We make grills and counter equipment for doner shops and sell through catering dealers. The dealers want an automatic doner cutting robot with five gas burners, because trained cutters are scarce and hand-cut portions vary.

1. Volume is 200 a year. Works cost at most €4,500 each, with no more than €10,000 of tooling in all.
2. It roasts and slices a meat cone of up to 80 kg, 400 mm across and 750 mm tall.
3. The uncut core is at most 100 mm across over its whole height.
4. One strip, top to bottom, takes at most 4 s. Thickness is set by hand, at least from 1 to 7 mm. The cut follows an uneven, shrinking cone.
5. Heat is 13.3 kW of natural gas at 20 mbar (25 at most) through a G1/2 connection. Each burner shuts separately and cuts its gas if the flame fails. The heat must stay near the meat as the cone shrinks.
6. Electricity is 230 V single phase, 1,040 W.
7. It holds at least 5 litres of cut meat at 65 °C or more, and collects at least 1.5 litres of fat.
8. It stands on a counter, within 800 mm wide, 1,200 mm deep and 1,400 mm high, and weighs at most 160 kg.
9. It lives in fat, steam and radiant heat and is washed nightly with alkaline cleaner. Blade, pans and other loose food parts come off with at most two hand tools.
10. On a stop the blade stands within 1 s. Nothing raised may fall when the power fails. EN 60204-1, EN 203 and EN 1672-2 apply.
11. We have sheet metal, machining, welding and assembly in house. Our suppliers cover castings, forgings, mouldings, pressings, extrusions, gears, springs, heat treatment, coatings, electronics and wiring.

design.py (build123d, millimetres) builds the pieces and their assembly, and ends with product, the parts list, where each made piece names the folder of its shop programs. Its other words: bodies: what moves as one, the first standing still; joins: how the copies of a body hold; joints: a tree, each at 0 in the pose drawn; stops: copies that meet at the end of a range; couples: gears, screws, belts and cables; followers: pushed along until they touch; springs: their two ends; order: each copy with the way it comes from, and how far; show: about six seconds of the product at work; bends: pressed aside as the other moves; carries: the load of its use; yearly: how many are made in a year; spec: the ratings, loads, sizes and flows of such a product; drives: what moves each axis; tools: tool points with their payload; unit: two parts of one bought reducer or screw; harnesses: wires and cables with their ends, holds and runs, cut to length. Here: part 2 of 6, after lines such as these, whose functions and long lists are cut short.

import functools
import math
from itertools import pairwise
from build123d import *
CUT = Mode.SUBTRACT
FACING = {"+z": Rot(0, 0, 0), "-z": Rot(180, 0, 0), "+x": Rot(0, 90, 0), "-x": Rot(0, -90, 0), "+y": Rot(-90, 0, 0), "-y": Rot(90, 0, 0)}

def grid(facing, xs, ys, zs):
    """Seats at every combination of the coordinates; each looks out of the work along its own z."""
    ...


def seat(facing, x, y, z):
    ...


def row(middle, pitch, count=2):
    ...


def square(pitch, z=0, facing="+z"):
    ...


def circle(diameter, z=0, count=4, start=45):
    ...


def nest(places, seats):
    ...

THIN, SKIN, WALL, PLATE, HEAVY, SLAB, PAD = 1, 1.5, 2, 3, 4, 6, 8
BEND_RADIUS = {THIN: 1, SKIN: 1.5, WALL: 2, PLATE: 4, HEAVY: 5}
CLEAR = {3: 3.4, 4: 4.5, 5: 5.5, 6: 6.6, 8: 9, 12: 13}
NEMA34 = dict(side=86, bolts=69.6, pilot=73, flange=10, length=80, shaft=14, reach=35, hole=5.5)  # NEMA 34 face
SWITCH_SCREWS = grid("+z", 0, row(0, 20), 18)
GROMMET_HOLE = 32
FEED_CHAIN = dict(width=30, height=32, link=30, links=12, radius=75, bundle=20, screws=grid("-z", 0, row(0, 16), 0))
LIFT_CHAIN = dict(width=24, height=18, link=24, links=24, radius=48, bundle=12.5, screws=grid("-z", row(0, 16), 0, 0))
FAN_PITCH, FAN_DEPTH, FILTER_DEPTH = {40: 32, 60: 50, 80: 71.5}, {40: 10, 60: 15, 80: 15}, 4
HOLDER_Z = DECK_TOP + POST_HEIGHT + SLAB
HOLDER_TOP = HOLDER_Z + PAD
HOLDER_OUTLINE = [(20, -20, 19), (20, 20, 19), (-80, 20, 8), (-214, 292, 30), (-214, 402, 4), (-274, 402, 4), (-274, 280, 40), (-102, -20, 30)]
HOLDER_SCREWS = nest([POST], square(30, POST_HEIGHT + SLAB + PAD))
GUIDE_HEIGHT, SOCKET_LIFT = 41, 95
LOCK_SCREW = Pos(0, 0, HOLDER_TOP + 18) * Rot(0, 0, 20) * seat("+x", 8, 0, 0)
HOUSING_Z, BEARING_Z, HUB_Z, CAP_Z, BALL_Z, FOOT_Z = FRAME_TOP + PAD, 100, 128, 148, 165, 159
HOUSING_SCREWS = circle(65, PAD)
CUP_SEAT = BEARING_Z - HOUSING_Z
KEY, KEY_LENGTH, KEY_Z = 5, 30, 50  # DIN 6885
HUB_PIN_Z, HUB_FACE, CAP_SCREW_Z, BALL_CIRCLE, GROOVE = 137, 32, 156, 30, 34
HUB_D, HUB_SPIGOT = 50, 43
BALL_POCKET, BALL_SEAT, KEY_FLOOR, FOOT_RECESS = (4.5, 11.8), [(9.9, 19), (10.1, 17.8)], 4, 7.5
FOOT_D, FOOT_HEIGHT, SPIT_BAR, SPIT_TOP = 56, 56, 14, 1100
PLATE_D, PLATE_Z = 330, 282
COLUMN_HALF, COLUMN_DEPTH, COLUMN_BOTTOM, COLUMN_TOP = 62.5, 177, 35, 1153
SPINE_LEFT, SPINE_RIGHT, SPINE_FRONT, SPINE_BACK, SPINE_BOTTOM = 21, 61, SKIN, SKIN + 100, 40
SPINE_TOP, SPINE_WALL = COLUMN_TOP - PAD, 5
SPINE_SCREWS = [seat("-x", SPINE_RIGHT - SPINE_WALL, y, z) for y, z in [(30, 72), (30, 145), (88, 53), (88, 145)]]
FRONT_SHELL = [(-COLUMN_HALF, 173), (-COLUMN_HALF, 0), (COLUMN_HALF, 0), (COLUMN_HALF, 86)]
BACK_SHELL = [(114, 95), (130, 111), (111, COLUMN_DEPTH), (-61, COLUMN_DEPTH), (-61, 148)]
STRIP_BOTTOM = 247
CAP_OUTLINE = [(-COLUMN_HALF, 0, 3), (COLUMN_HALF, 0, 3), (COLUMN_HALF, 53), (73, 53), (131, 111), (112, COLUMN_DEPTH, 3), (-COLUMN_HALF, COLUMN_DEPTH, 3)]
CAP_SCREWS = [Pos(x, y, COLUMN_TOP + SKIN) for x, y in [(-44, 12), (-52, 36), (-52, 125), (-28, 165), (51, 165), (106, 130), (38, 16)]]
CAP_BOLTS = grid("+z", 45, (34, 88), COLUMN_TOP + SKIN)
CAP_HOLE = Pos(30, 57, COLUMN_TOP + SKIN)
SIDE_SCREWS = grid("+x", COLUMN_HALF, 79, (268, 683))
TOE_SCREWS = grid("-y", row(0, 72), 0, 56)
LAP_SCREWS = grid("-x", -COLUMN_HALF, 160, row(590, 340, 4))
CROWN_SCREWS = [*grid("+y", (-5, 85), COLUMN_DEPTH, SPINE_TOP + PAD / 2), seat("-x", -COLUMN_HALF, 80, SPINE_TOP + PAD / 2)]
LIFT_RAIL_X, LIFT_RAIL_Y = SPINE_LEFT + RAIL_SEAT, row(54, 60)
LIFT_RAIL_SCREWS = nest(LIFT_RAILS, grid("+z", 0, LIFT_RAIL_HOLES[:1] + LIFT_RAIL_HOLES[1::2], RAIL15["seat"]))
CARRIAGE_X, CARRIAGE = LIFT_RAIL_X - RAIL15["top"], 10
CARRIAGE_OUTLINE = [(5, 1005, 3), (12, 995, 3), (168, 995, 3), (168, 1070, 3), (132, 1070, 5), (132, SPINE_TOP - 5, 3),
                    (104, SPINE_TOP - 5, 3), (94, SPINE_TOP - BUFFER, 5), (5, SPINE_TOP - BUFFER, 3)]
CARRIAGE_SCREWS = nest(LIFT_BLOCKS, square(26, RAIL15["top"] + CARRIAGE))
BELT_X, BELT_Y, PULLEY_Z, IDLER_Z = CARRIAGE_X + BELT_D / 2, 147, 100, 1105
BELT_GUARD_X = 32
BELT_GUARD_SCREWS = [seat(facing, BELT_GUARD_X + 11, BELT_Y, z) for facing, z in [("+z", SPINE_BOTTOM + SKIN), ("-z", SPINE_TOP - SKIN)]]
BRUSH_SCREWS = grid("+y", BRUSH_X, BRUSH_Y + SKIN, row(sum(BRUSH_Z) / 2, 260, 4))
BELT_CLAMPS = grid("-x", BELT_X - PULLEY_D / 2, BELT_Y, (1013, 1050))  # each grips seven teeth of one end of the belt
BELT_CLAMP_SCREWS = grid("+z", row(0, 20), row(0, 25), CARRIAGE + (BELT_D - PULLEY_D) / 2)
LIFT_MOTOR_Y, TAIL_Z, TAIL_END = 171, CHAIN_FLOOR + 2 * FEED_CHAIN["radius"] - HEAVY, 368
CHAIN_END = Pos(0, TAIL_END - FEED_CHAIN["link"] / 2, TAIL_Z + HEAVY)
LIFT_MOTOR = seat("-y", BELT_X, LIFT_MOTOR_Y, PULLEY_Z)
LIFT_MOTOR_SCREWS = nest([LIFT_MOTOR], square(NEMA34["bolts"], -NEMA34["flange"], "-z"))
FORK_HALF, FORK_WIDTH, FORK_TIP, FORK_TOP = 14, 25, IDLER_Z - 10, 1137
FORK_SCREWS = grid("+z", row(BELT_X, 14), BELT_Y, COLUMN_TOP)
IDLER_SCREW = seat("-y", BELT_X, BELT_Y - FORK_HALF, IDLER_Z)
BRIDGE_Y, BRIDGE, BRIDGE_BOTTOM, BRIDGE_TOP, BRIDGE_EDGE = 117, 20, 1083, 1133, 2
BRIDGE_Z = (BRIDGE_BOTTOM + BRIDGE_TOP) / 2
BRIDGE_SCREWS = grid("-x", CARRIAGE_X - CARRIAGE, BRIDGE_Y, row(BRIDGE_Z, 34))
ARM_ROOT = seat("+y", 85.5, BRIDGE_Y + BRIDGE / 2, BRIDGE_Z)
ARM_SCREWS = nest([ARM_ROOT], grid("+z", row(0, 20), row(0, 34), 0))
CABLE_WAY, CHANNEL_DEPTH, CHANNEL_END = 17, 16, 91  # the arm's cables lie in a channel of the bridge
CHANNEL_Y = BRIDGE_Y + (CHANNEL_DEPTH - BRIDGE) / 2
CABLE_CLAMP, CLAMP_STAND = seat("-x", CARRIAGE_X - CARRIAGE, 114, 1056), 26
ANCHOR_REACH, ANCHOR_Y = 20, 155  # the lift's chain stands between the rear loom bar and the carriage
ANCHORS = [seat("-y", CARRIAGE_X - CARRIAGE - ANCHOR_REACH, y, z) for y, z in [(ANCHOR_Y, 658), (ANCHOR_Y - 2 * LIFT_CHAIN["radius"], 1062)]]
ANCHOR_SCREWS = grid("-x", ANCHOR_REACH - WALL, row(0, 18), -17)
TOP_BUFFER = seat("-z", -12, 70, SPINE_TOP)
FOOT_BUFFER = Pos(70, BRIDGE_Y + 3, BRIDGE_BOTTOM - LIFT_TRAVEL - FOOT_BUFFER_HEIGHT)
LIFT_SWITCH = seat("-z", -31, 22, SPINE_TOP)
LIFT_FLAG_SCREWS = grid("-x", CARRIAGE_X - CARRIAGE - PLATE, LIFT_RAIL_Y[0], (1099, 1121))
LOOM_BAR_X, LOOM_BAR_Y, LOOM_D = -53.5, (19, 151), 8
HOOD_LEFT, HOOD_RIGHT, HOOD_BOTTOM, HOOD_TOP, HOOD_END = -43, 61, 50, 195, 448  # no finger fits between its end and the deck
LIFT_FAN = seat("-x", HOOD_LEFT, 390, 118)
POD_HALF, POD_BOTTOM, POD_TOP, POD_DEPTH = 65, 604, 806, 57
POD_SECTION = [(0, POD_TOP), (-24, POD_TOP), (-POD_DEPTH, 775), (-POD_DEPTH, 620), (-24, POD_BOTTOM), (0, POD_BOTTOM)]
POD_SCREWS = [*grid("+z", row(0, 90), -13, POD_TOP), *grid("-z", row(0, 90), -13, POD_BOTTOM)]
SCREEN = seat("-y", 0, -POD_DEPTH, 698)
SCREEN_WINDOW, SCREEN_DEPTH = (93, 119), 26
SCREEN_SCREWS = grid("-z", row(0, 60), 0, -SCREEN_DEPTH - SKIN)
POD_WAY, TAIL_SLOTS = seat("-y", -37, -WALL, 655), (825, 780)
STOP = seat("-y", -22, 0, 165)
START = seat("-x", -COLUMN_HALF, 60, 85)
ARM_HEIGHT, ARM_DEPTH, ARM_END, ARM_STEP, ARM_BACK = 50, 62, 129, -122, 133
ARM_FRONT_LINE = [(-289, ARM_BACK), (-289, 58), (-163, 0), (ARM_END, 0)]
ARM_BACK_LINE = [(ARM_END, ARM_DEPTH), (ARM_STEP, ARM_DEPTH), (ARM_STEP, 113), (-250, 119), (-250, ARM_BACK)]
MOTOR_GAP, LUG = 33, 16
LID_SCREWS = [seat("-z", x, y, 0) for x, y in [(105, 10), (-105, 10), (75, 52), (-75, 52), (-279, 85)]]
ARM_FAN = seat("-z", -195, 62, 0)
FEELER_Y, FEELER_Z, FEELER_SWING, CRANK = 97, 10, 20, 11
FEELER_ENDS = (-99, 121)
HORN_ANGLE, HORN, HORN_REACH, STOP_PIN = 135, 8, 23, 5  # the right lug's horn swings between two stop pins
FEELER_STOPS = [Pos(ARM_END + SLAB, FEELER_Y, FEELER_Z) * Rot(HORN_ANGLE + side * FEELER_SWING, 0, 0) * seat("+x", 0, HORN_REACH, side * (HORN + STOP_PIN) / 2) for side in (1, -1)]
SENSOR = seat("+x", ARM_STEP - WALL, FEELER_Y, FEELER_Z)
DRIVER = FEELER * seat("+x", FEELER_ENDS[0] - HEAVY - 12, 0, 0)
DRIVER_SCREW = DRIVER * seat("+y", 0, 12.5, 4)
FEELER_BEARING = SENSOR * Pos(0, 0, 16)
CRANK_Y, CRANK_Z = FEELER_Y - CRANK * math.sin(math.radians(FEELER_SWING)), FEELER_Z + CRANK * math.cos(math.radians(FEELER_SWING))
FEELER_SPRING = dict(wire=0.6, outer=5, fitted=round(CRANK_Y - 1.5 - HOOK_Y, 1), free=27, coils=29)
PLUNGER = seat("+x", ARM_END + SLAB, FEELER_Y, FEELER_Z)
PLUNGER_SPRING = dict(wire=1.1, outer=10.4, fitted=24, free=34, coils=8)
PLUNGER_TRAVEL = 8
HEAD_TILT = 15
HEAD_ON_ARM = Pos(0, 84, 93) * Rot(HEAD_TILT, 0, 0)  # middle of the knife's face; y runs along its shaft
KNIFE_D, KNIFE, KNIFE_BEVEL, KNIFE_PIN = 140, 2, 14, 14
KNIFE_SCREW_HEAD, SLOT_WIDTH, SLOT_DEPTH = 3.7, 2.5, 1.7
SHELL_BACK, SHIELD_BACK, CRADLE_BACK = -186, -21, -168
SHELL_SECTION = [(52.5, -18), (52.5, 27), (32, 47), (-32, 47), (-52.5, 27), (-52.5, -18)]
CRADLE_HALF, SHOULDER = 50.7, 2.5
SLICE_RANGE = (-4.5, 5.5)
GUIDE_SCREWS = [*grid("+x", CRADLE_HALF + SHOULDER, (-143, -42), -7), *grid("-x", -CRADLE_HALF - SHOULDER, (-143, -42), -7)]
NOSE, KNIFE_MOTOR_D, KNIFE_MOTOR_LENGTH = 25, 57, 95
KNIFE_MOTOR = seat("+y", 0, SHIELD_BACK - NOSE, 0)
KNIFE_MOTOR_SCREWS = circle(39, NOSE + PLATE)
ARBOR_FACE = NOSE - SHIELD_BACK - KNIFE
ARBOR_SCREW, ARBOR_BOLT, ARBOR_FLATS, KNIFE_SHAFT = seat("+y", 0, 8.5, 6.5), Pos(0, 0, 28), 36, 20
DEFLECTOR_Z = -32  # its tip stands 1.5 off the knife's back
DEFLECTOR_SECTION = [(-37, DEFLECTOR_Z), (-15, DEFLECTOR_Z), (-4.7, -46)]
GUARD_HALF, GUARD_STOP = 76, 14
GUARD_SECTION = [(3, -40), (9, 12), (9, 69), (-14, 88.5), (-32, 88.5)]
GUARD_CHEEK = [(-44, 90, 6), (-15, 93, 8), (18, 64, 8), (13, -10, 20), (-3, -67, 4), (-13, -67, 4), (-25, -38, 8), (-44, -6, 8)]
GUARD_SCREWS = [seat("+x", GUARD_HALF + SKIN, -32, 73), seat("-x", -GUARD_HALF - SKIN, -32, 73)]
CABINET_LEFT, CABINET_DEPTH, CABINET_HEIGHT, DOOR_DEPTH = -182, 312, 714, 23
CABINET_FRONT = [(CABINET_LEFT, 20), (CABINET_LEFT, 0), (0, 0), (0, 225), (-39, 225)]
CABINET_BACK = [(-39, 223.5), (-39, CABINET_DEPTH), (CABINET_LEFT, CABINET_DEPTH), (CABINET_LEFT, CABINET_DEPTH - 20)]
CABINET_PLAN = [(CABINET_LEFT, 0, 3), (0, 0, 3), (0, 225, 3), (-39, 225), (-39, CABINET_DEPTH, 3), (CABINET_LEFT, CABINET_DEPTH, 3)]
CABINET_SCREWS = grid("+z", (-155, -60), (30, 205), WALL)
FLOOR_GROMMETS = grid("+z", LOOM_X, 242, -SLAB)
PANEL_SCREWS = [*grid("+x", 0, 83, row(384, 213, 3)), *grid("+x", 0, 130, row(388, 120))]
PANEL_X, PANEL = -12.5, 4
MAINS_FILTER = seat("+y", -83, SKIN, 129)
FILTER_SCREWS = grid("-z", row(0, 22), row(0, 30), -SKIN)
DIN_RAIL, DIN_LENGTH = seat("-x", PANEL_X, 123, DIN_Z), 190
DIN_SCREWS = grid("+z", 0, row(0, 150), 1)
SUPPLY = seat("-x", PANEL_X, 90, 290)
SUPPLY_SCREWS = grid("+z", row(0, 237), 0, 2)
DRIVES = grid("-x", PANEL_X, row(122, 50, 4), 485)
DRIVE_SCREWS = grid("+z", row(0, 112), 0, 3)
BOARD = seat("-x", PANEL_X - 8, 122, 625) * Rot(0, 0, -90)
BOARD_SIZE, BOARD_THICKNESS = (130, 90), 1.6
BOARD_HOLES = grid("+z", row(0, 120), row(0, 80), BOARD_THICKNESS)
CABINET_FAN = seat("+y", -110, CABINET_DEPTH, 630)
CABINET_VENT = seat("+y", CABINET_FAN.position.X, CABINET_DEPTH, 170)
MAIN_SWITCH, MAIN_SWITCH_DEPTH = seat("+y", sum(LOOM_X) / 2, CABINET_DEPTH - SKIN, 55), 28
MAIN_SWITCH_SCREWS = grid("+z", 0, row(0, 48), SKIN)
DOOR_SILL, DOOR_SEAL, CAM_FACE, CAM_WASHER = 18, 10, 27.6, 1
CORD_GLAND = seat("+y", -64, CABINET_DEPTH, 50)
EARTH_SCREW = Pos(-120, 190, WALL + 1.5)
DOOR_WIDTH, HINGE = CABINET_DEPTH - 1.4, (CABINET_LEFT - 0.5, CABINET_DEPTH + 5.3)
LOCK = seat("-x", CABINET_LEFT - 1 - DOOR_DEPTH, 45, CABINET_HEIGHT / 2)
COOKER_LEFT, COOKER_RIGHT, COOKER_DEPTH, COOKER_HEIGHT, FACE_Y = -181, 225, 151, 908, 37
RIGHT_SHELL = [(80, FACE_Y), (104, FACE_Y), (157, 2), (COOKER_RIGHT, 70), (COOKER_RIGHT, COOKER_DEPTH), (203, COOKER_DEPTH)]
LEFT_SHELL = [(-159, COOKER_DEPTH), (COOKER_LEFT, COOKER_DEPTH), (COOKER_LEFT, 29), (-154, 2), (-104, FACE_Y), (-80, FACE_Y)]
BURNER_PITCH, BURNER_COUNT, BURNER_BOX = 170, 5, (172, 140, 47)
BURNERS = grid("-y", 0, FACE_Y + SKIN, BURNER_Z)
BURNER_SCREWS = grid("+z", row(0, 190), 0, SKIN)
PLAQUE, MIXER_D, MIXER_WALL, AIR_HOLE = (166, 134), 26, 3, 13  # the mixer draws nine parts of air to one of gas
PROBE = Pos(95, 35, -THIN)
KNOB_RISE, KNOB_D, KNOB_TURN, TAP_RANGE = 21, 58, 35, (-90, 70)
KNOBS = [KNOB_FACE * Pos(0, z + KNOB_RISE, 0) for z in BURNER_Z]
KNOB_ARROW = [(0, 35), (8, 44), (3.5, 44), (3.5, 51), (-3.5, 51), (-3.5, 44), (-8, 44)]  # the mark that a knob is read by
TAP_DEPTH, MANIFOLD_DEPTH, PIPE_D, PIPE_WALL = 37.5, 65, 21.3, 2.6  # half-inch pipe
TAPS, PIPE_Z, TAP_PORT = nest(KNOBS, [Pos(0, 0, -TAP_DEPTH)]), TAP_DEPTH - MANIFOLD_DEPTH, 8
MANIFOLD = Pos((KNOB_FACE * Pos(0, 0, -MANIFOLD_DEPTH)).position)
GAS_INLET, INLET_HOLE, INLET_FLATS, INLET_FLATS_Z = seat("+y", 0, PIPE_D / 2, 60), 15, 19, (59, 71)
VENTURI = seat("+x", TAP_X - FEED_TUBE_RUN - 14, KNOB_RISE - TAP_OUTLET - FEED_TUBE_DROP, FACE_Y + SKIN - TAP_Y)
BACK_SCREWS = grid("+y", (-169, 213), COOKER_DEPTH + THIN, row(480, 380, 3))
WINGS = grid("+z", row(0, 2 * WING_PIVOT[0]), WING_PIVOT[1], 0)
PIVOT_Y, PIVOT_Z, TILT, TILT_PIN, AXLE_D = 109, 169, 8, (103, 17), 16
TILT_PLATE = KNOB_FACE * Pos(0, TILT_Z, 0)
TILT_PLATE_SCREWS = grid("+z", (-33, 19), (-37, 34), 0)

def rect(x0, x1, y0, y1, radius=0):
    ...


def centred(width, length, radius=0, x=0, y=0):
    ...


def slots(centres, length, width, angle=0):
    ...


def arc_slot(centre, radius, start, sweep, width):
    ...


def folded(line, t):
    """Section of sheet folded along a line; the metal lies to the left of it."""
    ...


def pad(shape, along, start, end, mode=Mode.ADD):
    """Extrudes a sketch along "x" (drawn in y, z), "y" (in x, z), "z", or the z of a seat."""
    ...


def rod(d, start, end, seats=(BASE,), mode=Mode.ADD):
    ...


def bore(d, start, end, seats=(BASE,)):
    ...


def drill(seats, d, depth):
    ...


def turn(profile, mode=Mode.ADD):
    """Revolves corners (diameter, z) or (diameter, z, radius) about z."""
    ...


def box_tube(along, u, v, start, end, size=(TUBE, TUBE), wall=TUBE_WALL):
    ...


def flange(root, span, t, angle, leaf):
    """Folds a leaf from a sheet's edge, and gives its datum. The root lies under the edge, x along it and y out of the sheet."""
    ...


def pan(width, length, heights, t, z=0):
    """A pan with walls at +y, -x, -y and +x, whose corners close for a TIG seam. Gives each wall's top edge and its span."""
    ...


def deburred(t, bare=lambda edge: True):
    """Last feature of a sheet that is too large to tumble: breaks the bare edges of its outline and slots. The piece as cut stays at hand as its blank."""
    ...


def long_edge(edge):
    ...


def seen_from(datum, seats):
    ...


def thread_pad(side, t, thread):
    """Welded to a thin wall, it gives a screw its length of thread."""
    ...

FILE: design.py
@deburred(PAD)
def make_top_holder():
    with BuildPart() as piece:
        pad(HOLDER_OUTLINE, "z", 0, PAD)
        bore(22.3, 0, PAD)
        drill(seen_from(Pos(0, 0, HOLDER_Z), HOLDER_SCREWS), CLEAR[6], PAD)
    return piece.part


SOCKET_GUIDE_PROFILE = [(16.2, -PAD), (21, -PAD), (22, 0.5 - PAD), (22, 0), (28, 0), (28, GUIDE_HEIGHT - 1), (26, GUIDE_HEIGHT), (16.2, GUIDE_HEIGHT)]


def make_socket_guide():
    with BuildPart() as piece:
        turn(SOCKET_GUIDE_PROFILE)
        bore(6, -4, 8, seen_from(Pos(0, 0, HOLDER_TOP), [LOCK_SCREW]))
    return piece.part


SPIT_SOCKET_PROFILE = [(0, -48), (10.5, -48), (10.5, -74), (12, -74), (12, -93.5), (13, -94), (15, -94), (16, -93.5), (16, 0), (30, 0), (30, 13), (26, 15), (0, 15)]


def make_spit_socket():
    with BuildPart() as piece:
        turn(SPIT_SOCKET_PROFILE)
    return piece.part


# ================================================================ spit
BEARING_HOUSING_PROFILE = [(30, -4), (35, -4), (36, -3.5), (36, 0), (80, 0), (80, PAD), (52, PAD), (52, 39), (50, 40), (43, 40), (41.95, 39), (41.95, CUP_SEAT),
                           (36, CUP_SEAT), (36, CUP_SEAT - 3), (30, CUP_SEAT - 3)]


def make_bearing_housing():
    with BuildPart() as piece:
        turn(BEARING_HOUSING_PROFILE)
        drill(HOUSING_SCREWS, CLEAR[6], PAD)
    return piece.part


SPIT_SHAFT_PROFILE = [(0, 22), (13, 22), (13.98, 22.5), (13.98, 92), (19, 92), (20.03, 93), (20.03, BEARING_Z + 15), (25, BEARING_Z + 15), (25, HUB_Z - 1),
                      (24, HUB_Z), (19.97, HUB_Z), (19.97, 144.5), (19, 145), (0, 145)]


def make_spit_shaft():
    with BuildPart() as piece:
        turn(SPIT_SHAFT_PROFILE)
        pad(slots([(0, KEY_Z)], KEY_LENGTH, KEY, 90), "x", KEY_FLOOR, KEY_FLOOR + KEY, CUT)
        bore(5, -15, 15, [seat("+x", 0, 0, HUB_PIN_Z)])
    return piece.part


SPIT_HUB_PROFILE = [(0, 18), (20, 18), (20, 0.5), (21, 0), (HUB_D - 1, 0), (HUB_D, 0.5), (HUB_D, 20), (HUB_SPIGOT, 20), (HUB_SPIGOT, HUB_FACE - 0.5),
                    (HUB_SPIGOT - 1, HUB_FACE), (12, HUB_FACE), (12, 37.5), (11, 38), (8.1, 38), (8.1, 34), (0, 34)]


def make_spit_hub():
    """A quarter turn of the cap carries the drive balls to the two pockets, where they sink and free the spit."""
    with BuildPart() as piece:
        turn(SPIT_HUB_PROFILE)
        with Locations(*circle(BALL_CIRCLE, HUB_FACE, 2, 90)):
            CounterSinkHole(BALL_POCKET[0] / 2, BALL_POCKET[1] / 2, 6, 90)  # the balls climb out again on the cone
        bore(5, -25, 25, [seat("+x", 0, 0, HUB_PIN_Z - HUB_Z)])
        drill(nest(circle(HUB_SPIGOT, CAP_SCREW_Z - HUB_Z, 2, 0), [FACING["+x"]]), 5.2, 2.5)  # dimples for the cap's set screws
    return piece.part


HUB_CAP_PROFILE = [(HUB_SPIGOT + 1, 0), (HUB_D, 0), (HUB_D, 17.5), (HUB_D - 1.6, 18.3), (12.5, 18.3), (12.5, 12.2), (HUB_SPIGOT + 0.1, 12.2), (HUB_SPIGOT + 0.1, 0.5)]


def make_hub_cap():
    with BuildPart() as piece:
        turn(HUB_CAP_PROFILE)
        for d, depth in BALL_SEAT:
            bore(d, 0, depth, circle(BALL_CIRCLE, 0, 2, 0))
        bore(5, -25, 25, [seat("+x", 0, 0, CAP_SCREW_Z - CAP_Z)])
    return piece.part


SPIT_FOOT_PROFILE = [(0, FOOT_RECESS), (HUB_D + 0.4, FOOT_RECESS), (HUB_D + 0.4, 1.5), (HUB_D + 3.4, 0), (FOOT_D - 1, 0), (FOOT_D, 0.5), (FOOT_D, FOOT_HEIGHT - 3), (FOOT_D - 6, FOOT_HEIGHT),
                     (0, FOOT_HEIGHT)]


def make_spit_foot():
    """Its groove takes the drive balls to 1.5 mm above their centres: a full spit passes 40 N m before it rides up."""
    with BuildPart() as piece:
        turn(SPIT_FOOT_PROFILE)
        bore(10, *row(0, GROOVE), [seat("+x", 0, 0, BALL_Z - FOOT_Z)])
        with Locations(*grid("+x", row(0, GROOVE), 0, BALL_Z - FOOT_Z)):
            Sphere(5, mode=CUT)
    return piece.part


def make_spit_bar():
    with BuildPart() as piece:
        pad(centred(SPIT_BAR, SPIT_BAR), "z", 0, SPIT_TOP - FOOT_Z - FOOT_HEIGHT)
    return piece.part


SPIT_TIP_PROFILE = [(0, 0), (13, 0), (13, 3), (10, 4.5), (10, 36), (2, 48), (0, 48)]


def make_spit_tip():
    with BuildPart() as piece:
        turn(SPIT_TIP_PROFILE)
    return piece.part


def make_plate_collar():
    with BuildPart() as piece:
        rod(76, -SLAB, 0)
        pad(centred(SPIT_BAR + 0.2, SPIT_BAR + 0.2), "z", -SLAB, 0, CUT)
    return piece.part


@deburred(PLATE)
def make_meat_plate():
    """Slotted: once the cone is shaved to its rim it is drawn off sideways. Over it the controller ends the stroke 40 mm early; once it is off, the feeler passes beside the collar."""
    with BuildPart() as piece:
        rod(PLATE_D, 0, PLATE)
        pad(rect(*row(0, SPIT_BAR + 0.4), -SPIT_BAR / 2 - 0.2, PLATE_D), "z", 0, PLATE, CUT)
        bore(9, 0, PLATE, [Pos(0, 14 - PLATE_D / 2, 0)])
    return piece.part


# ================================================================ column
def make_spine():
    with BuildPart() as piece:
        size = (SPINE_RIGHT - SPINE_LEFT, SPINE_BACK - SPINE_FRONT)
        box_tube("z", SPINE_LEFT + size[0] / 2, SPINE_FRONT + size[1] / 2, SPINE_BOTTOM, SPINE_TOP, size, SPINE_WALL)
        split(bisect_by=Plane.YZ.offset(LIFT_RAIL_X))
        drill(LIFT_RAIL_SCREWS, 4, 16)
        drill(SIDE_SCREWS + TOE_SCREWS, 4, 8)
        drill(SPINE_SCREWS, CLEAR[8], SPINE_WALL)
        bore(15, 5, size[0], SPINE_SCREWS)  # way in for screw and key
    return piece.part


@deburred(HEAVY)
def make_column_foot():
    """Floor of the column; its back carries the lift motor and runs on as the tail for the cables."""
    with BuildPart() as piece:
        floor = SPINE_BOTTOM - HEAVY
        pad(folded([(SKIN, 66), (SKIN, floor), (LIFT_MOTOR_Y, floor), (LIFT_MOTOR_Y, TAIL_Z), (TAIL_END, TAIL_Z)], HEAVY), "x", -57, 60)
        pad(rect(SPINE_LEFT - 8, 61, 0, 14), "z", floor, 70, CUT)
        pad(rect(-59, -10, 142, 170), "y", 150, TAIL_END, CUT)
        pad(rect(10, 61, 142, 170), "y", 150, TAIL_END, CUT)
        bore(NEMA34["pilot"] + 0.3, 0, HEAVY, [LIFT_MOTOR])
        drill(LIFT_MOTOR_SCREWS, CLEAR[5], 16)
        drill(TOE_SCREWS + BELT_GUARD_SCREWS, 4, 8)
        bore(CLEAR[4], 0, HEAVY, nest([CHAIN_END], FEED_CHAIN["screws"]))
    return piece.part


def make_motor_stay():
    with BuildPart() as piece:
        pad(rect(0, LIFT_MOTOR_Y - HEAVY - SPINE_BACK, -22, 22), "x", 0, HEAVY)
    return piece.part


def make_crown_plate():
    with BuildPart() as piece:
        pad([(-61, 2, 3), (61, 2, 3), (61, 100, 5), (112, 100, 3), (112, 163, 3), (108, 175.5, 3), (-57, 175.5, 3), (-57, 147), (-61, 143)], "z", SPINE_TOP, COLUMN_TOP)
        drill(CAP_SCREWS + BELT_GUARD_SCREWS + [TOP_BUFFER], 4, 10)
        drill(CAP_BOLTS, 6, 10)
        drill(CROWN_SCREWS, 4, 10)
        drill(nest([LIFT_SWITCH], SWITCH_SCREWS), 3, 30)
        with Locations(*FORK_SCREWS):
            CounterSinkHole(CLEAR[4] / 2, 4.5, PAD, 90)
    return piece.part


def make_buffer_shelf():
    with BuildPart() as piece:
        root = SPINE_BACK - FOOT_BUFFER.position.Y
        pad([(-34, root), (13, root, 3), (13, 13, 10), (-12, 13, 10), (-34, root + 6)], "z", -SLAB, 0)
        bore(6, -SLAB, 0)
    return piece.part


def make_column_loom_bar():
    with BuildPart() as piece:
        rod(LOOM_D, 0, SPINE_TOP - SPINE_BOTTOM)
    return piece.part


def make_idler_fork():
    """Its two screws draw it up and tension the belt."""
    with BuildPart() as piece:
        front, back = row(BELT_Y, 2 * FORK_HALF)
        pad(folded([(back, FORK_TIP), (back, FORK_TOP), (front, FORK_TOP), (front, FORK_TIP)], HEAVY), "x", *row(BELT_X, FORK_WIDTH))
        drill(FORK_SCREWS, 4, 22)
        drill([IDLER_SCREW], CLEAR[5], 2 * FORK_HALF)
    return piece.part


def make_carriage():
    with BuildPart() as piece:
        pad(CARRIAGE_OUTLINE, "x", CARRIAGE_X - CARRIAGE, CARRIAGE_X)
        drill(CARRIAGE_SCREWS + nest(BELT_CLAMPS, BELT_CLAMP_SCREWS), CLEAR[4], CARRIAGE)
        drill(BRIDGE_SCREWS, CLEAR[8], CARRIAGE)
        drill(nest(ANCHORS[1:], ANCHOR_SCREWS) + LIFT_FLAG_SCREWS + [CABLE_CLAMP], 4, PLATE + CARRIAGE)
        drill([seat("+x", CARRIAGE_X, CHANNEL_Y, BRIDGE_Z)], CABLE_WAY, CARRIAGE)
    return piece.part


def make_lift_flag():
    with BuildPart() as piece:
        pad(rect(*row(LIFT_RAIL_Y[0], 16), 1091, SPINE_TOP - 5, 2), "x", CARRIAGE_X - CARRIAGE - PLATE, CARRIAGE_X - CARRIAGE)
        drill(LIFT_FLAG_SCREWS, CLEAR[4], PLATE)
    return piece.part


def make_belt_guard():
    """Stands between the column's slot and the belt with its two pulleys; its flange carries the slot brush."""
    with BuildPart() as piece:
        x, back = BELT_GUARD_X, BELT_Y + 14
        pad(folded([(x + 17, SPINE_TOP), (x, SPINE_TOP), (x, SPINE_BOTTOM), (x + 17, SPINE_BOTTOM)], SKIN), "y", BELT_Y - 8, back)
        flange(seat("+x", x, back, 0), (25 - SPINE_TOP, -TAIL_Z - 15), SKIN, 90, 22)
        drill(BELT_GUARD_SCREWS + BRUSH_SCREWS, CLEAR[4], SKIN)
    return piece.part


def bridge_block():
    with BuildPart() as piece:
        pad(rect(CARRIAGE_X, 105, BRIDGE_BOTTOM, BRIDGE_TOP), "y", *row(BRIDGE_Y, BRIDGE))
        chamfer(piece.edges().group_by(Axis.Y)[-1], BRIDGE_EDGE)  # the slot brush's bristles ride over these edges
        drill(ARM_SCREWS, CLEAR[6], BRIDGE)
        drill(BRIDGE_SCREWS, 8, CARRIAGE + 18)
    return piece.part


def make_bridge():
    """Reaches from the carriage through the column's slot to the arm."""
    with BuildPart() as piece:
        add(bridge_block())
        pad(slots([(0, BRIDGE_Z)], 2 * CHANNEL_END + CABLE_WAY, CABLE_WAY), "y", *row(CHANNEL_Y, CHANNEL_DEPTH), CUT)
    return piece.part


def make_chain_anchor():
    with BuildPart() as piece:
        pad(folded([(ANCHOR_REACH, -26), (ANCHOR_REACH, 0), (-15, 0)], WALL), "y", -16, 16)
        bore(CLEAR[4], 0, WALL, LIFT_CHAIN["screws"])
        drill(ANCHOR_SCREWS, CLEAR[4], WALL)
    return piece.part


def make_chain_tab():
    with BuildPart() as piece:
        pad(rect(-21, 12, -16, 16, 2), "z", -WALL, 0)
        bore(CLEAR[4], 0, WALL, LIFT_CHAIN["screws"])
    return piece.part


@deburred(SKIN)
def make_column_shell():
    with BuildPart() as piece:
        pad(folded(FRONT_SHELL, SKIN), "z", COLUMN_BOTTOM, COLUMN_TOP)
        pad(rect(10, 90, 0, 171), "x", 55, 65, CUT)  # clears the saddle
        drill(SIDE_SCREWS + TOE_SCREWS + LAP_SCREWS + CROWN_SCREWS, CLEAR[4], SKIN)
        drill([STOP, START], 22.3, SKIN)  # IEC 60947-5-1 mounting holes
        drill([POD_WAY], 28, 5)
        pad(slots([(0, z) for z in TAIL_SLOTS], 22, 6), "y", 0, SKIN, CUT)  # for the keypad's tail
    return piece.part


@deburred(SKIN)
def make_column_back():
    """Back wall and guard strip in one."""
    with BuildPart() as piece:
        pad(folded(BACK_SHELL, SKIN), "z", COLUMN_BOTTOM, COLUMN_TOP)
        pad([(HOOD_LEFT + SKIN, 0), (140, 0), (140, STRIP_BOTTOM), (HOOD_RIGHT, STRIP_BOTTOM), (HOOD_RIGHT, HOOD_TOP - 4), (HOOD_LEFT + SKIN, HOOD_TOP - 4)], "y", 80, 180, CUT)
        drill(LAP_SCREWS, 5.4, 2 * SKIN)
        drill(CROWN_SCREWS[:2], CLEAR[4], SKIN)
    return piece.part


def fan_opening(place, size, t):
    drill([place], size - 4, t)
    drill(nest([place], square(FAN_PITCH[size])), CLEAR[3], t)


@deburred(SKIN)
def make_motor_hood():
    with BuildPart() as piece:
        pad(folded([(HOOD_RIGHT, HOOD_BOTTOM + 55), (HOOD_RIGHT, HOOD_TOP), (HOOD_LEFT, HOOD_TOP), (HOOD_LEFT, HOOD_BOTTOM)], SKIN), "y", COLUMN_DEPTH, HOOD_END)
        fan_opening(LIFT_FAN, 60, SKIN)
    return piece.part


def make_column_cap():
    with BuildPart() as piece:
        pad(CAP_OUTLINE, "z", COLUMN_TOP, COLUMN_TOP + SKIN)
        flange(Pos(102, 82, COLUMN_TOP) * Rot(0, 0, -135), (-39, 39), SKIN, -50, [(-39, 0), (39, 0), (33, 15, 2), (-33, 15, 2)])
        drill(CAP_SCREWS, CLEAR[4], SKIN)
        drill([*CAP_BOLTS, CAP_HOLE], CLEAR[6], SKIN)
    return piece.part


def make_pod_bracket():
    with BuildPart() as piece:
        pad(folded([(-20, POD_BOTTOM + SKIN), (0, POD_BOTTOM + SKIN), (0, POD_TOP - SKIN), (-20, POD_TOP - SKIN)], WALL), "x", -55, 55)
        drill(POD_SCREWS, 5.4, 5)
        drill([POD_WAY], 28, WALL)
        pad(slots([(0, TAIL_SLOTS[1])], 24, 8), "y", -WALL, 0, CUT)
    return piece.part


def make_pod():
    with BuildPart() as piece:
        pad(folded(POD_SECTION, SKIN), "x", SKIN - POD_HALF, POD_HALF - SKIN)
        pad(centred(*SCREEN_WINDOW, 1), SCREEN, -SKIN, 0, CUT)
        drill(POD_SCREWS, CLEAR[4], SKIN)
    return piece.part


def make_pod_cheek():
    with BuildPart() as piece:
        pad([(y, z, 3 if y else 0) for y, z in POD_SECTION], "x", *row(0, SKIN))
    return piece.part


def make_screen_clamp():
    with BuildPart() as piece:
        back = -SCREEN_DEPTH - SKIN
        pad(folded([(-52, -SKIN), (-52, back), (52, back), (52, -SKIN)], SKIN), "y", -20, 20)
        drill(SCREEN_SCREWS, CLEAR[4], SKIN)
    return piece.part


# ================================================================ arm and head
def arm_plan():
    return [(x, y, 4 if 0 < k < len(line) - 1 else 0) for line in (ARM_FRONT_LINE, ARM_BACK_LINE) for k, (x, y) in enumerate(line)]


@deburred(WALL)
def make_arm_top():
    with BuildPart() as piece:
        pad(arm_plan(), "z", ARM_HEIGHT - WALL, ARM_HEIGHT)
        pad(rect(-MOTOR_GAP, MOTOR_GAP, -10, 46, 4), "z", 0, ARM_HEIGHT, CUT)  # clears the knife motor
    return piece.part


def make_arm_front():
    with BuildPart() as piece:
        pad(folded(ARM_FRONT_LINE, WALL), "z", WALL, ARM_HEIGHT - WALL)
        pad(rect(-MOTOR_GAP, MOTOR_GAP, 10, 60, 4), "y", 0, WALL, CUT)  # for the motor, its leads and its air
    return piece.part


def make_arm_back():
    with BuildPart() as piece:
        pad(folded(ARM_BACK_LINE, WALL), "z", WALL, ARM_HEIGHT - WALL)
        bore(10.6, 0, WALL, [SENSOR])  # wide, so that the sensor can be centred on the welded boss
        pad(arc_slot((0, 0), CRANK, 175 - FEELER_SWING, 2 * FEELER_SWING + 10, 4), SENSOR, 0, WALL, CUT)  # for the crank pin
    return piece.part


def make_arm_root():
    with BuildPart() as piece:
        pad(centred(39, ARM_HEIGHT, 1), "z", -BRIDGE - SLAB, -BRIDGE)
        drill(seen_from(ARM_ROOT, ARM_SCREWS), 6, 30)
        pad(slots([(0, 0)], 29, CABLE_WAY), "z", -30, 0, CUT)
    return piece.part


def make_arm_end():
    with BuildPart() as piece:
        pad([(0, 0, 1), (75, 0), (85, -2), (109, -2, 4), (109, ARM_HEIGHT, 3), (0, ARM_HEIGHT, 1)], "x", ARM_END, ARM_END + SLAB)
        drill([PLUNGER], 16, SLAB)
        drill(FEELER_STOPS, STOP_PIN, SLAB)
        pad(slots([(66, 38)], 11, 4.5, 90 + HEAD_TILT), "x", ARM_END, ARM_END + SLAB, CUT)
    return piece.part


def make_feeler_stop():
    with BuildPart() as piece:
        rod(STOP_PIN, FEELER_ENDS[1] - ARM_END - SLAB, 0)
    return piece.part


def make_lid_lug():
    with BuildPart() as piece:
        pad(centred(LUG, LUG, 1), "z", -WALL - HEAVY, -WALL)
        bore(4, -WALL - HEAVY, 0)
    return piece.part


def make_loom_post():
    with BuildPart() as piece:
        rod(LOOM_D, 0, 32)
    return piece.part


def make_spring_hook():
    with BuildPart() as piece:
        pad([(-5, -5, 2), (5, -5, 2), (5, ARM_HEIGHT - WALL - CRANK_Z), (-5, ARM_HEIGHT - WALL - CRANK_Z)], "y", -WALL, 0)
        drill([FACING["+y"]], 2.5, WALL)
    return piece.part


@deburred(WALL)
def make_arm_lid():
    with BuildPart() as piece:
        pad(arm_plan(), "z", 0, WALL)
        pad(rect(-CRADLE_HALF, CRADLE_HALF, -66, 10, 6), "z", 0, WALL)
        drill(LID_SCREWS, CLEAR[4], WALL)
        fan_opening(ARM_FAN, 40, WALL)
    return piece.part


def make_cradle_cheek():
    """Welded astride the arm; the motor shell slides on the pair."""
    with BuildPart() as piece:
        pad(rect(CRADLE_BACK, -30, -70, 12, 2), "x", *row(0, HEAVY))
        pad([(-58, WALL), (0, WALL), (0, ARM_HEIGHT), (90, ARM_HEIGHT), (90, -40), (-58, -40)], HEAD_ON_ARM.inverse() * Plane.YZ.location, -PLATE, PLATE, CUT)
        pad(rect(CRADLE_BACK - 1, CRADLE_BACK + 10, -80, -48.5), "x", -PLATE, PLATE, CUT)
        drill(GUIDE_SCREWS[:2], 4, 2 * CRADLE_HALF)
    return piece.part


def make_cradle_back():
    with BuildPart() as piece:
        pad(rect(HEAVY - CRADLE_HALF, CRADLE_HALF - HEAVY, -48.5, 12), "y", 0, PLATE)
        drill([FACING["-y"]], 6.2, PLATE)
    return piece.part


def make_motor_shell():
    with BuildPart() as piece:
        pad(folded(SHELL_SECTION, SKIN), "y", SHELL_BACK + HEAVY, SHIELD_BACK)
        centres = [(s.position.Y - sum(SLICE_RANGE) / 2, s.position.Z) for s in GUIDE_SCREWS[:2]]
        pad(slots(centres, SLICE_RANGE[1] - SLICE_RANGE[0] + 5.1, 5.2), "x", -60, 60, CUT)
    return piece.part


def make_shell_end():
    with BuildPart() as piece:
        pad([(x, z, 3 if z > 0 else 1) for x, z in SHELL_SECTION], "y", 0, HEAVY)
        drill([FACING["-y"]], 14.3, HEAVY)
        drill([seat("-y", 18, 0, -7)], 4.5, HEAVY)  # lets the cooling air out
    return piece.part


THICKNESS_NUT_PROFILE = [(8, 0), (13, 0), (14, 0.5), (14, HEAVY), (20, HEAVY), (20, 7.5), (19, 8), (8, 8)]


def make_thickness_nut():
    with BuildPart() as piece:
        turn(THICKNESS_NUT_PROFILE)
    return piece.part


def make_ear_pad():
    return thread_pad(12, PLATE, 5)

def make_splash_shield():
    """Front wall of the motor shell; its ears take the guard."""
    with BuildPart() as piece:
        root = GUARD_HALF - PLATE - BEND_RADIUS[PLATE]
        sheet = seat("-y", 0, SHIELD_BACK + PLATE, 0)
        pad([(-root, DEFLECTOR_Z + SKIN, 12), (root, DEFLECTOR_Z + SKIN, 12), (root, 87), (-root, 87)], sheet, 0, PLATE)
        for side in (-1, 1):
            flange(sheet * Pos(side * root, 73, 0) * Rot(0, 0, -90 * side), (-14, 14), PLATE, 90, [(-14, 0), (14, 0), (14, 15, 3), (-14, 15, 3)])
        drill(GUARD_SCREWS, 5, 6)
        drill(nest([KNIFE_MOTOR], KNIFE_MOTOR_SCREWS), CLEAR[4], PLATE)
        bore(20, 0, PLATE, [sheet])
    return piece.part


def make_slice_deflector():
    """Peels the slice off the knife's back, turns it down behind the feeler, and shuts the motor's room."""
    with BuildPart() as piece:
        pad(folded(DEFLECTOR_SECTION, SKIN), "x", *row(0, 2 * (CRADLE_HALF - HEAVY) - 1.4))
    return piece.part


SEAL_HOUSING_PROFILE = [(26, 0), (49, 0), (50, 0.5), (50, NOSE - 0.5), (49, NOSE), (29, NOSE), (28, NOSE - 0.5), (28, NOSE - 7), (25.1, NOSE - 7), (25.1, 0.5)]


def make_seal_housing():
    with BuildPart() as piece:
        turn(SEAL_HOUSING_PROFILE)
        drill(KNIFE_MOTOR_SCREWS, CLEAR[4], 30)
        bore(5.5, 0, 20, [ARBOR_SCREW])  # way in for the set screw, and drain
    return piece.part


KNIFE_ARBOR_PROFILE = [(0, KNIFE_SHAFT), (8, KNIFE_SHAFT), (8, 3), (15, 3), (16, 4), (16, ARBOR_FACE - 6), (39, ARBOR_FACE - 6), (40, ARBOR_FACE - 5.5), (40, ARBOR_FACE),
                       (15.9, ARBOR_FACE), (15.9, ARBOR_FACE + 1.4), (15.1, ARBOR_FACE + 1.8), (8, ARBOR_FACE + 1.8), (8, ARBOR_FACE - 8), (0, ARBOR_FACE - 8)]


def make_knife_arbor():
    """A bolt draws it onto the end of the shaft. A spanner holds its flats while the knife screw is turned."""
    with BuildPart() as piece:
        turn(KNIFE_ARBOR_PROFILE)
        pad(centred(50, ARBOR_FLATS), "z", 0, 50, Mode.INTERSECT)
        bore(6, 0, 10, [ARBOR_BOLT])
        drill([ARBOR_BOLT], CLEAR[3], 10)
        drill([ARBOR_SCREW], 4, 8)
        drill([Pos(KNIFE_PIN, 0, ARBOR_FACE)], 3, 6)
    return piece.part


def knife_blank():
    with BuildPart() as piece:
        rod(KNIFE_D, 0, KNIFE)
        bore(16.1, 0, KNIFE)
        bore(3.4, 0, KNIFE, [Pos(KNIFE_PIN, 0, 0)])
    return piece.part


def make_knife():
    with BuildPart() as piece:
        add(knife_blank())
        turn([(KNIFE_D, 0), (KNIFE_D + 2, KNIFE), (KNIFE_D - 2 * KNIFE / math.tan(math.radians(KNIFE_BEVEL)), KNIFE)], CUT)
    return piece.part


KNIFE_SCREW_PROFILE = [(0, -8), (6.4, -8), (8, -7.2), (8, -2), (6.2, -2), (6.2, 0), (20, 0), (20, 2.5), (17, KNIFE_SCREW_HEAD), (0, KNIFE_SCREW_HEAD)]


def make_knife_screw():
    with BuildPart() as piece:
        turn(KNIFE_SCREW_PROFILE)
        pad(centred(22, SLOT_WIDTH), "z", KNIFE_SCREW_HEAD - SLOT_DEPTH, KNIFE_SCREW_HEAD, CUT)
    return piece.part


def make_knife_guard():
    with BuildPart() as piece:
        pad(folded(GUARD_SECTION, SKIN), "x", -GUARD_HALF, GUARD_HALF)
    return piece.part


def make_guard_cheek():
    with BuildPart() as piece:
        pad(GUARD_CHEEK, "x", *row(0, SKIN))
        drill(GUARD_SCREWS[:1], CLEAR[5], 2 * GUARD_HALF)
        pad(slots([(-12, -4)], 32, 6, -55), "x", -SKIN, SKIN, CUT)
    return piece.part


def make_guard_stop():
    """Bears on the splash shield, so that the meat can't swing the guard into the knife."""
    with BuildPart() as piece:
        pad(centred(GUARD_STOP, GUARD_STOP, 1), "y", 0, PLATE)
    return piece.part


GUARD_SCREW_PROFILE = [(0, -7), (3.8, -7), (5, -6.4), (5, -1.3), (3.9, -1.3), (3.9, 0), (10, 0), (10, 6), (19, 6), (20, 6.5), (20, 10.5), (19, 11), (0, 11)]


def make_guard_screw():
    with BuildPart() as piece:
        turn(GUARD_SCREW_PROFILE)
    return piece.part


THICKNESS_SCREW_PROFILE = [(0, -7.5), (5, -7.5), (6, -7), (6, -5.3), (4, -5.3), (4, -4.55), (6, -4.55), (6, 0), (7, 0), (8, 0.5), (8, 20), (6.2, 20),
                           (6.2, 22), (19, 22), (20, 22.5), (20, 27), (18, 28), (0, 28)]


def make_thickness_screw():
    """Turns in the cradle's back wall and draws the motor shell along; a wave washer keeps the setting."""
    with BuildPart() as piece:
        turn(THICKNESS_SCREW_PROFILE)
    return piece.part


def make_feeler_bar():
    with BuildPart() as piece:
        pad(rect(-1, 2, -25, 0), "x", *FEELER_ENDS)
    return piece.part


FEELER_LUG = [(2, -25), (2, -12), (5.5, -3, 4), (5.5, CRANK + 5.5, 5), (-7, CRANK + 5.5, 2), (-10, -8, 10), (-4, -25, 2)]


def make_feeler_lug():
    """Only this end has a hole for the crank pin, so the feeler fits one way round."""
    with BuildPart() as piece:
        pad(FEELER_LUG, "x", *row(0, HEAVY))
        bore(5.2, -HEAVY, HEAVY, [FACING["+x"]])
        bore(3.2, -HEAVY, HEAVY, [seat("+x", 0, 0, CRANK)])
    return piece.part


def make_feeler_horn():
    with BuildPart() as piece:
        pad(FEELER_LUG, "x", *row(0, HEAVY))
        pad(rect(0, HORN_REACH + 4, *row(0, HORN), 2), Rot(HORN_ANGLE, 0, 0) * Plane.YZ.location, *row(0, HEAVY))
        fillet([piece.edges().filter_by(Axis.X).sort_by_distance((0, y, z))[0] for y, z in [(-7.4, 13), (-8.6, 3)]], 1)
        bore(5.2, -HEAVY, HEAVY, [FACING["+x"]])
    return piece.part


FEELER_BOSS_PROFILE = [(34, -14), (42, -14), (42, 3.5), (41, 4), (37.6, 4), (36.98, 3.7), (36.98, 0), (34, 0)]


def make_feeler_boss():
    """Holds the bearing that takes the meat's push off the sensor's shaft."""
    with BuildPart() as piece:
        turn(FEELER_BOSS_PROFILE)
        bore(CLEAR[4], 0, 10, seen_from(FEELER_BEARING, [DRIVER_SCREW]))  # way in for the set screw
    return piece.part


FEELER_DRIVER_PROFILE = [(0, 8), (6.1, 8), (6.1, 0), (29, 0), (29.98, 0.5), (29.98, 11), (32, 11), (32, 12), (5, 12), (5, 15), (4, 15.5), (0, 15.5)]


def make_feeler_driver():
    """Slides into the 6706 bearing and sits on the sensor's shaft; its centre pin bears the feeler and its crank pin takes the tilt."""
    with BuildPart() as piece:
        turn(FEELER_DRIVER_PROFILE)
        bore(3, 0, 12, [Pos(-CRANK, 0, 0)])
        bore(4, -11.5, 3, seen_from(DRIVER, [DRIVER_SCREW]))
    return piece.part


PLUNGER_BODY_PROFILE = [(12, -SLAB), (14.8, -SLAB), (16, -5.4), (16, -1.6), (14.6, -1.6), (14.6, 0), (20, 0), (20, 24), (18, 25), (8.2, 25), (8.2, 22),
                        (10.8, 22), (10.8, PLUNGER_TRAVEL - 2), (12, PLUNGER_TRAVEL - 2)]


def make_plunger_body():
    with BuildPart() as piece:
        turn(PLUNGER_BODY_PROFILE)
    return piece.part


PLUNGER_PIN_PROFILE = [(0, -13.2), (3.6, -13.2), (5, -12.5), (5, -9.2), (11.9, -9.2), (11.9, -2), (8, -2), (8, 39), (7, 40), (0, 40)]


def make_plunger_pin():
    """Tip and shoulder stand clear of the feeler, which grows as the meat warms it."""
    with BuildPart() as piece:
        turn(PLUNGER_PIN_PROFILE)
    return piece.part


def coil(spring):
    with BuildPart() as piece:
        rod(spring["outer"], 0, spring["fitted"])
        bore(spring["outer"] - 2 * spring["wire"], 0, spring["fitted"])
    return piece.part


def make_plunger_spring():
    return coil(PLUNGER_SPRING)


def make_feeler_spring():
    return coil(FEELER_SPRING)


# ================================================================ cabinet
def make_cabinet_front():
    with BuildPart() as piece:
        pad(folded(CABINET_FRONT, SKIN), "z", WALL, CABINET_HEIGHT - SKIN)
        drill(PANEL_SCREWS + nest([MAINS_FILTER], FILTER_SCREWS), CLEAR[4], SKIN)
    return piece.part


def make_cabinet_back():
    with BuildPart() as piece:
        pad(folded(CABINET_BACK, SKIN), "z", WALL, CABINET_HEIGHT - SKIN)
        fan_opening(CABINET_FAN, 80, SKIN)
        drill([CORD_GLAND], 16.2, SKIN)
        fan_opening(CABINET_VENT, 80, SKIN)
        bore(30.5, 0, SKIN, [MAIN_SWITCH])
        drill(nest([MAIN_SWITCH], MAIN_SWITCH_SCREWS), CLEAR[4], SKIN)
    return piece.part


def make_cabinet_floor():
    with BuildPart() as piece:
        pad(CABINET_PLAN, "z", 0, WALL)
        drill(CABINET_SCREWS, CLEAR[6], WALL)
        drill([EARTH_SCREW], CLEAR[4], 5)
        bore(GROMMET_HOLE, 0, PAD, FLOOR_GROMMETS)
    return piece.part


@deburred(SKIN)
def make_cabinet_roof():
    with BuildPart() as piece:
        pad(CABINET_PLAN, "z", -SKIN, 0)
    return piece.part


def make_door_sill():
    """With the walls' flanges, the pair gives the door's seal a face all round."""
    with BuildPart() as piece:
        pad(rect(CABINET_FRONT[0][1], CABINET_BACK[-1][1], 0, DOOR_SILL), "x", CABINET_LEFT, CABINET_LEFT + SKIN)
    return piece.part


@deburred(SKIN, long_edge)
def make_door():
    with BuildPart() as piece:
        pan(CABINET_HEIGHT - 4, DOOR_WIDTH, [DOOR_DEPTH] * 4, SKIN)
        bore(19.2, 0, SKIN, [Pos(0, LOCK.position.Y - CABINET_DEPTH / 2, 0)])
    return piece.part


HINGE_PIN_PROFILE = [(0, -30), (9, -30), (12, -27), (12, 0), (5.9, 0), (5.9, 17), (4.5, 18), (0, 18)]


def make_hinge_pin():
    with BuildPart() as piece:
        turn(HINGE_PIN_PROFILE)
    return piece.part


HINGE_SOCKET_PROFILE = [(0, 20), (6.2, 20), (6.2, 0), (12, 0), (12, 27), (9, 30), (0, 30)]


def make_hinge_socket():
    with BuildPart() as piece:
        turn(HINGE_SOCKET_PROFILE)
    return piece.part


def make_mounting_panel():
    with BuildPart() as piece:
        pad(rect(23, 221, 40, 690, 3), "x", PANEL_X, PANEL_X + PANEL)
        drill(PANEL_SCREWS + nest([DIN_RAIL], DIN_SCREWS) + nest([SUPPLY], SUPPLY_SCREWS) + nest(DRIVES, DRIVE_SCREWS), 4, 14)
        drill(nest([BOARD], BOARD_HOLES), 3, 14)
    return piece.part


def make_cabinet_loom_bar():
    with BuildPart() as piece:
        rod(LOOM_D, 0, CABINET_HEIGHT - WALL - SKIN)
    return piece.part


def make_main_board():
    with BuildPart() as piece:
        pad(centred(*BOARD_SIZE), "z", 0, BOARD_THICKNESS)
        drill(BOARD_HOLES, 3.2, BOARD_THICKNESS)
    return piece.part


# ================================================================ cooker
def cooker_side(line):
    pad(folded(line, SKIN), "z", WALL, COOKER_HEIGHT - WALL)
    drill(nest(BURNERS, BURNER_SCREWS), CLEAR[4], SKIN)
    drill(BACK_SCREWS, 5.4, 3)
    bore(AXLE_D + 0.3, COOKER_LEFT, COOKER_RIGHT, [seat("+x", 0, PIVOT_Y, PIVOT_Z)])


@deburred(SKIN)
def make_cooker_right():
    with BuildPart() as piece:
        cooker_side(RIGHT_SHELL)
        drill(KNOBS, KNOB_D + 2, SKIN)
        for knob in KNOBS:
            pad(KNOB_ARROW, knob, -SKIN, 0, CUT)
        bore(6.2, 0, 3, nest(BURNERS, [PROBE]))
        drill(nest([TILT_PLATE], TILT_PLATE_SCREWS), CLEAR[4], SKIN)
        pad(slots([(2, 0)], 26, 16), TILT_PLATE, -SKIN, 0, CUT)
        reach = Vector(TILT_PIN) - Vector(PIVOT_Y, PIVOT_Z)
        pad(arc_slot((PIVOT_Y, PIVOT_Z), reach.length, math.degrees(math.atan2(reach.Y, reach.X)), TILT, 5.3), "x", COOKER_RIGHT - SKIN, COOKER_RIGHT, CUT)
    return piece.part


def make_cooker_left():
    with BuildPart() as piece:
        cooker_side(LEFT_SHELL)
    return piece.part


@deburred(WALL)
def make_cooker_top():
    with BuildPart() as piece:
        pad([(*c, 3) for c in LEFT_SHELL[1:4] + [(-114, 30), (114, 30)] + RIGHT_SHELL[2:5]], "z", -WALL, 0)
        rod(15, -WALL, 0, WINGS)
        drill(WINGS, 4, WALL)
        drill([MANIFOLD], CLEAR[5], WALL)
    return piece.part


@deburred(WALL, lambda edge: edge.center().Y > 2 * WALL)  # the rim and the air slots
@deburred(WALL, lambda edge: edge.center().Y < 0)  # the apron
def make_cooker_floor():
    """Its apron leads the fat down to the drip tray."""
    with BuildPart() as piece:
        pad([(*c, 3) for c in LEFT_SHELL[1:4] + RIGHT_SHELL[2:3]] + [RIGHT_SHELL[3], (COOKER_RIGHT, 74), (178, 74, 3), (178, COOKER_DEPTH, 3)], "z", 0, WALL)
        flange(Pos(0, 2, 0) * Rot(0, 0, 180), (-135, 135), WALL, -40, [(-135, 0), (135, 0), (135, 52, 4), (-135, 52, 4)])
        bore(5.2, 0, WALL, WINGS)
        bore(CLEAR[5], 0, WALL, [MANIFOLD])
        pad(slots([(x, 115) for x in row(-10, 30, 9)], 44, 10, 90), "z", 0, WALL, CUT)  # air for the burners
    return piece.part


@deburred(THIN)
def make_cooker_back():
    with BuildPart() as piece:
        pad(rect(COOKER_LEFT + 2, COOKER_RIGHT - 2, 0, COOKER_HEIGHT, 3), "y", COOKER_DEPTH, COOKER_DEPTH + THIN)
        drill(BACK_SCREWS, CLEAR[4], THIN)
        bore(22.6, 0, 80, [MANIFOLD * GAS_INLET])
        vents = [(x, z) for x in row(22, 110, 3) for middle in (140, 810) for z in row(middle, 20, 4)]
        pad(slots(vents, 80, 7), "y", COOKER_DEPTH, COOKER_DEPTH + THIN, CUT)
    return piece.part


@deburred(THIN)
def make_crossbar():
    with BuildPart() as piece:
        pad(folded([(0, -20), (0, -12), (-6, -5), (-6, 5), (0, 12), (0, 20)], THIN), "x", -96, 96)
    return piece.part


def make_face_strip():
    with BuildPart() as piece:
        pad(centred(192, 24, 1), "y", -THIN, 0)
    return piece.part


def make_shield_lug():
    """Its prong is for a loose heat shield, which is not fitted."""
    with BuildPart() as piece:
        pad([(-10, 0), (26, 0), (26, 52, 2), (4, 52, 2), (3, 90, 2), (-3, 90, 2), (-5, 52, 2), (-10, 48, 2)], "y", -PLATE, 0)
    return piece.part


def make_burner_box():
    with BuildPart() as piece:
        width, length, depth = BURNER_BOX
        walls = pan(width, length, [depth, depth - 2] * 2, THIN, -depth)
        for top, span in walls[1::2]:
            flange(top, span, THIN, -90, 16)
        drill(BURNER_SCREWS, 5.4, 3)
        bore(6.2, 0, THIN, [PROBE])
        drill([VENTURI], MIXER_D + 0.3, 40)
    return piece.part


def make_burner_baffle():
    """Spreads the mixture and backs the plaque."""
    with BuildPart() as piece:
        floor = THIN - BURNER_BOX[2]
        pad(folded([(-52, -14), (-52, floor), (52, floor), (52, -14)], THIN), "x", -60, 60)
    return piece.part


def make_venturi():
    with BuildPart() as piece:
        rod(MIXER_D, -140, 0)
        bore(MIXER_D - 2 * MIXER_WALL, -140, 0)
        bore(22, -8, 0)
        bore(AIR_HOLE, -MIXER_D, MIXER_D, [seat(facing, 0, 0, -17) for facing in ("+x", "+y")])  # primary air
    return piece.part


def make_manifold():
    with BuildPart() as piece:
        rod(PIPE_D, 12, COOKER_HEIGHT - 12)
        bore(PIPE_D - 2 * PIPE_WALL, 0, COOKER_HEIGHT)
        drill(seen_from(MANIFOLD, KNOBS), TAP_PORT, MANIFOLD_DEPTH)
        drill([GAS_INLET], INLET_HOLE, PIPE_D / 2)
    return piece.part


MANIFOLD_PLUG_PROFILE = [(0, -17), (15, -17), (15.9, -16.5), (15.9, -10), (21, -10), (21, -0.5), (20, 0), (5, 0), (5, -8), (0, -8)]


def make_manifold_plug():
    with BuildPart() as piece:
        turn(MANIFOLD_PLUG_PROFILE)
    return piece.part


GAS_INLET_PROFILE = [(10, -5), (INLET_HOLE - 0.1, -5), (INLET_HOLE - 0.1, 12), (22, 16), (22, 74), (18, 74), (18, 77), (20.955, 77), (20.955, 88.5), (18, 90), (10, 90)]


def make_gas_inlet():
    """Its long neck leaves the seam open to the torch; a spanner holds its flats against the hose nut."""
    with BuildPart() as piece:
        turn(GAS_INLET_PROFILE)  # G1/2 to ISO 228
        for y in row(0, INLET_FLATS + 4):
            pad(centred(22, 4, y=y), "z", *INLET_FLATS_Z, CUT)
    return piece.part
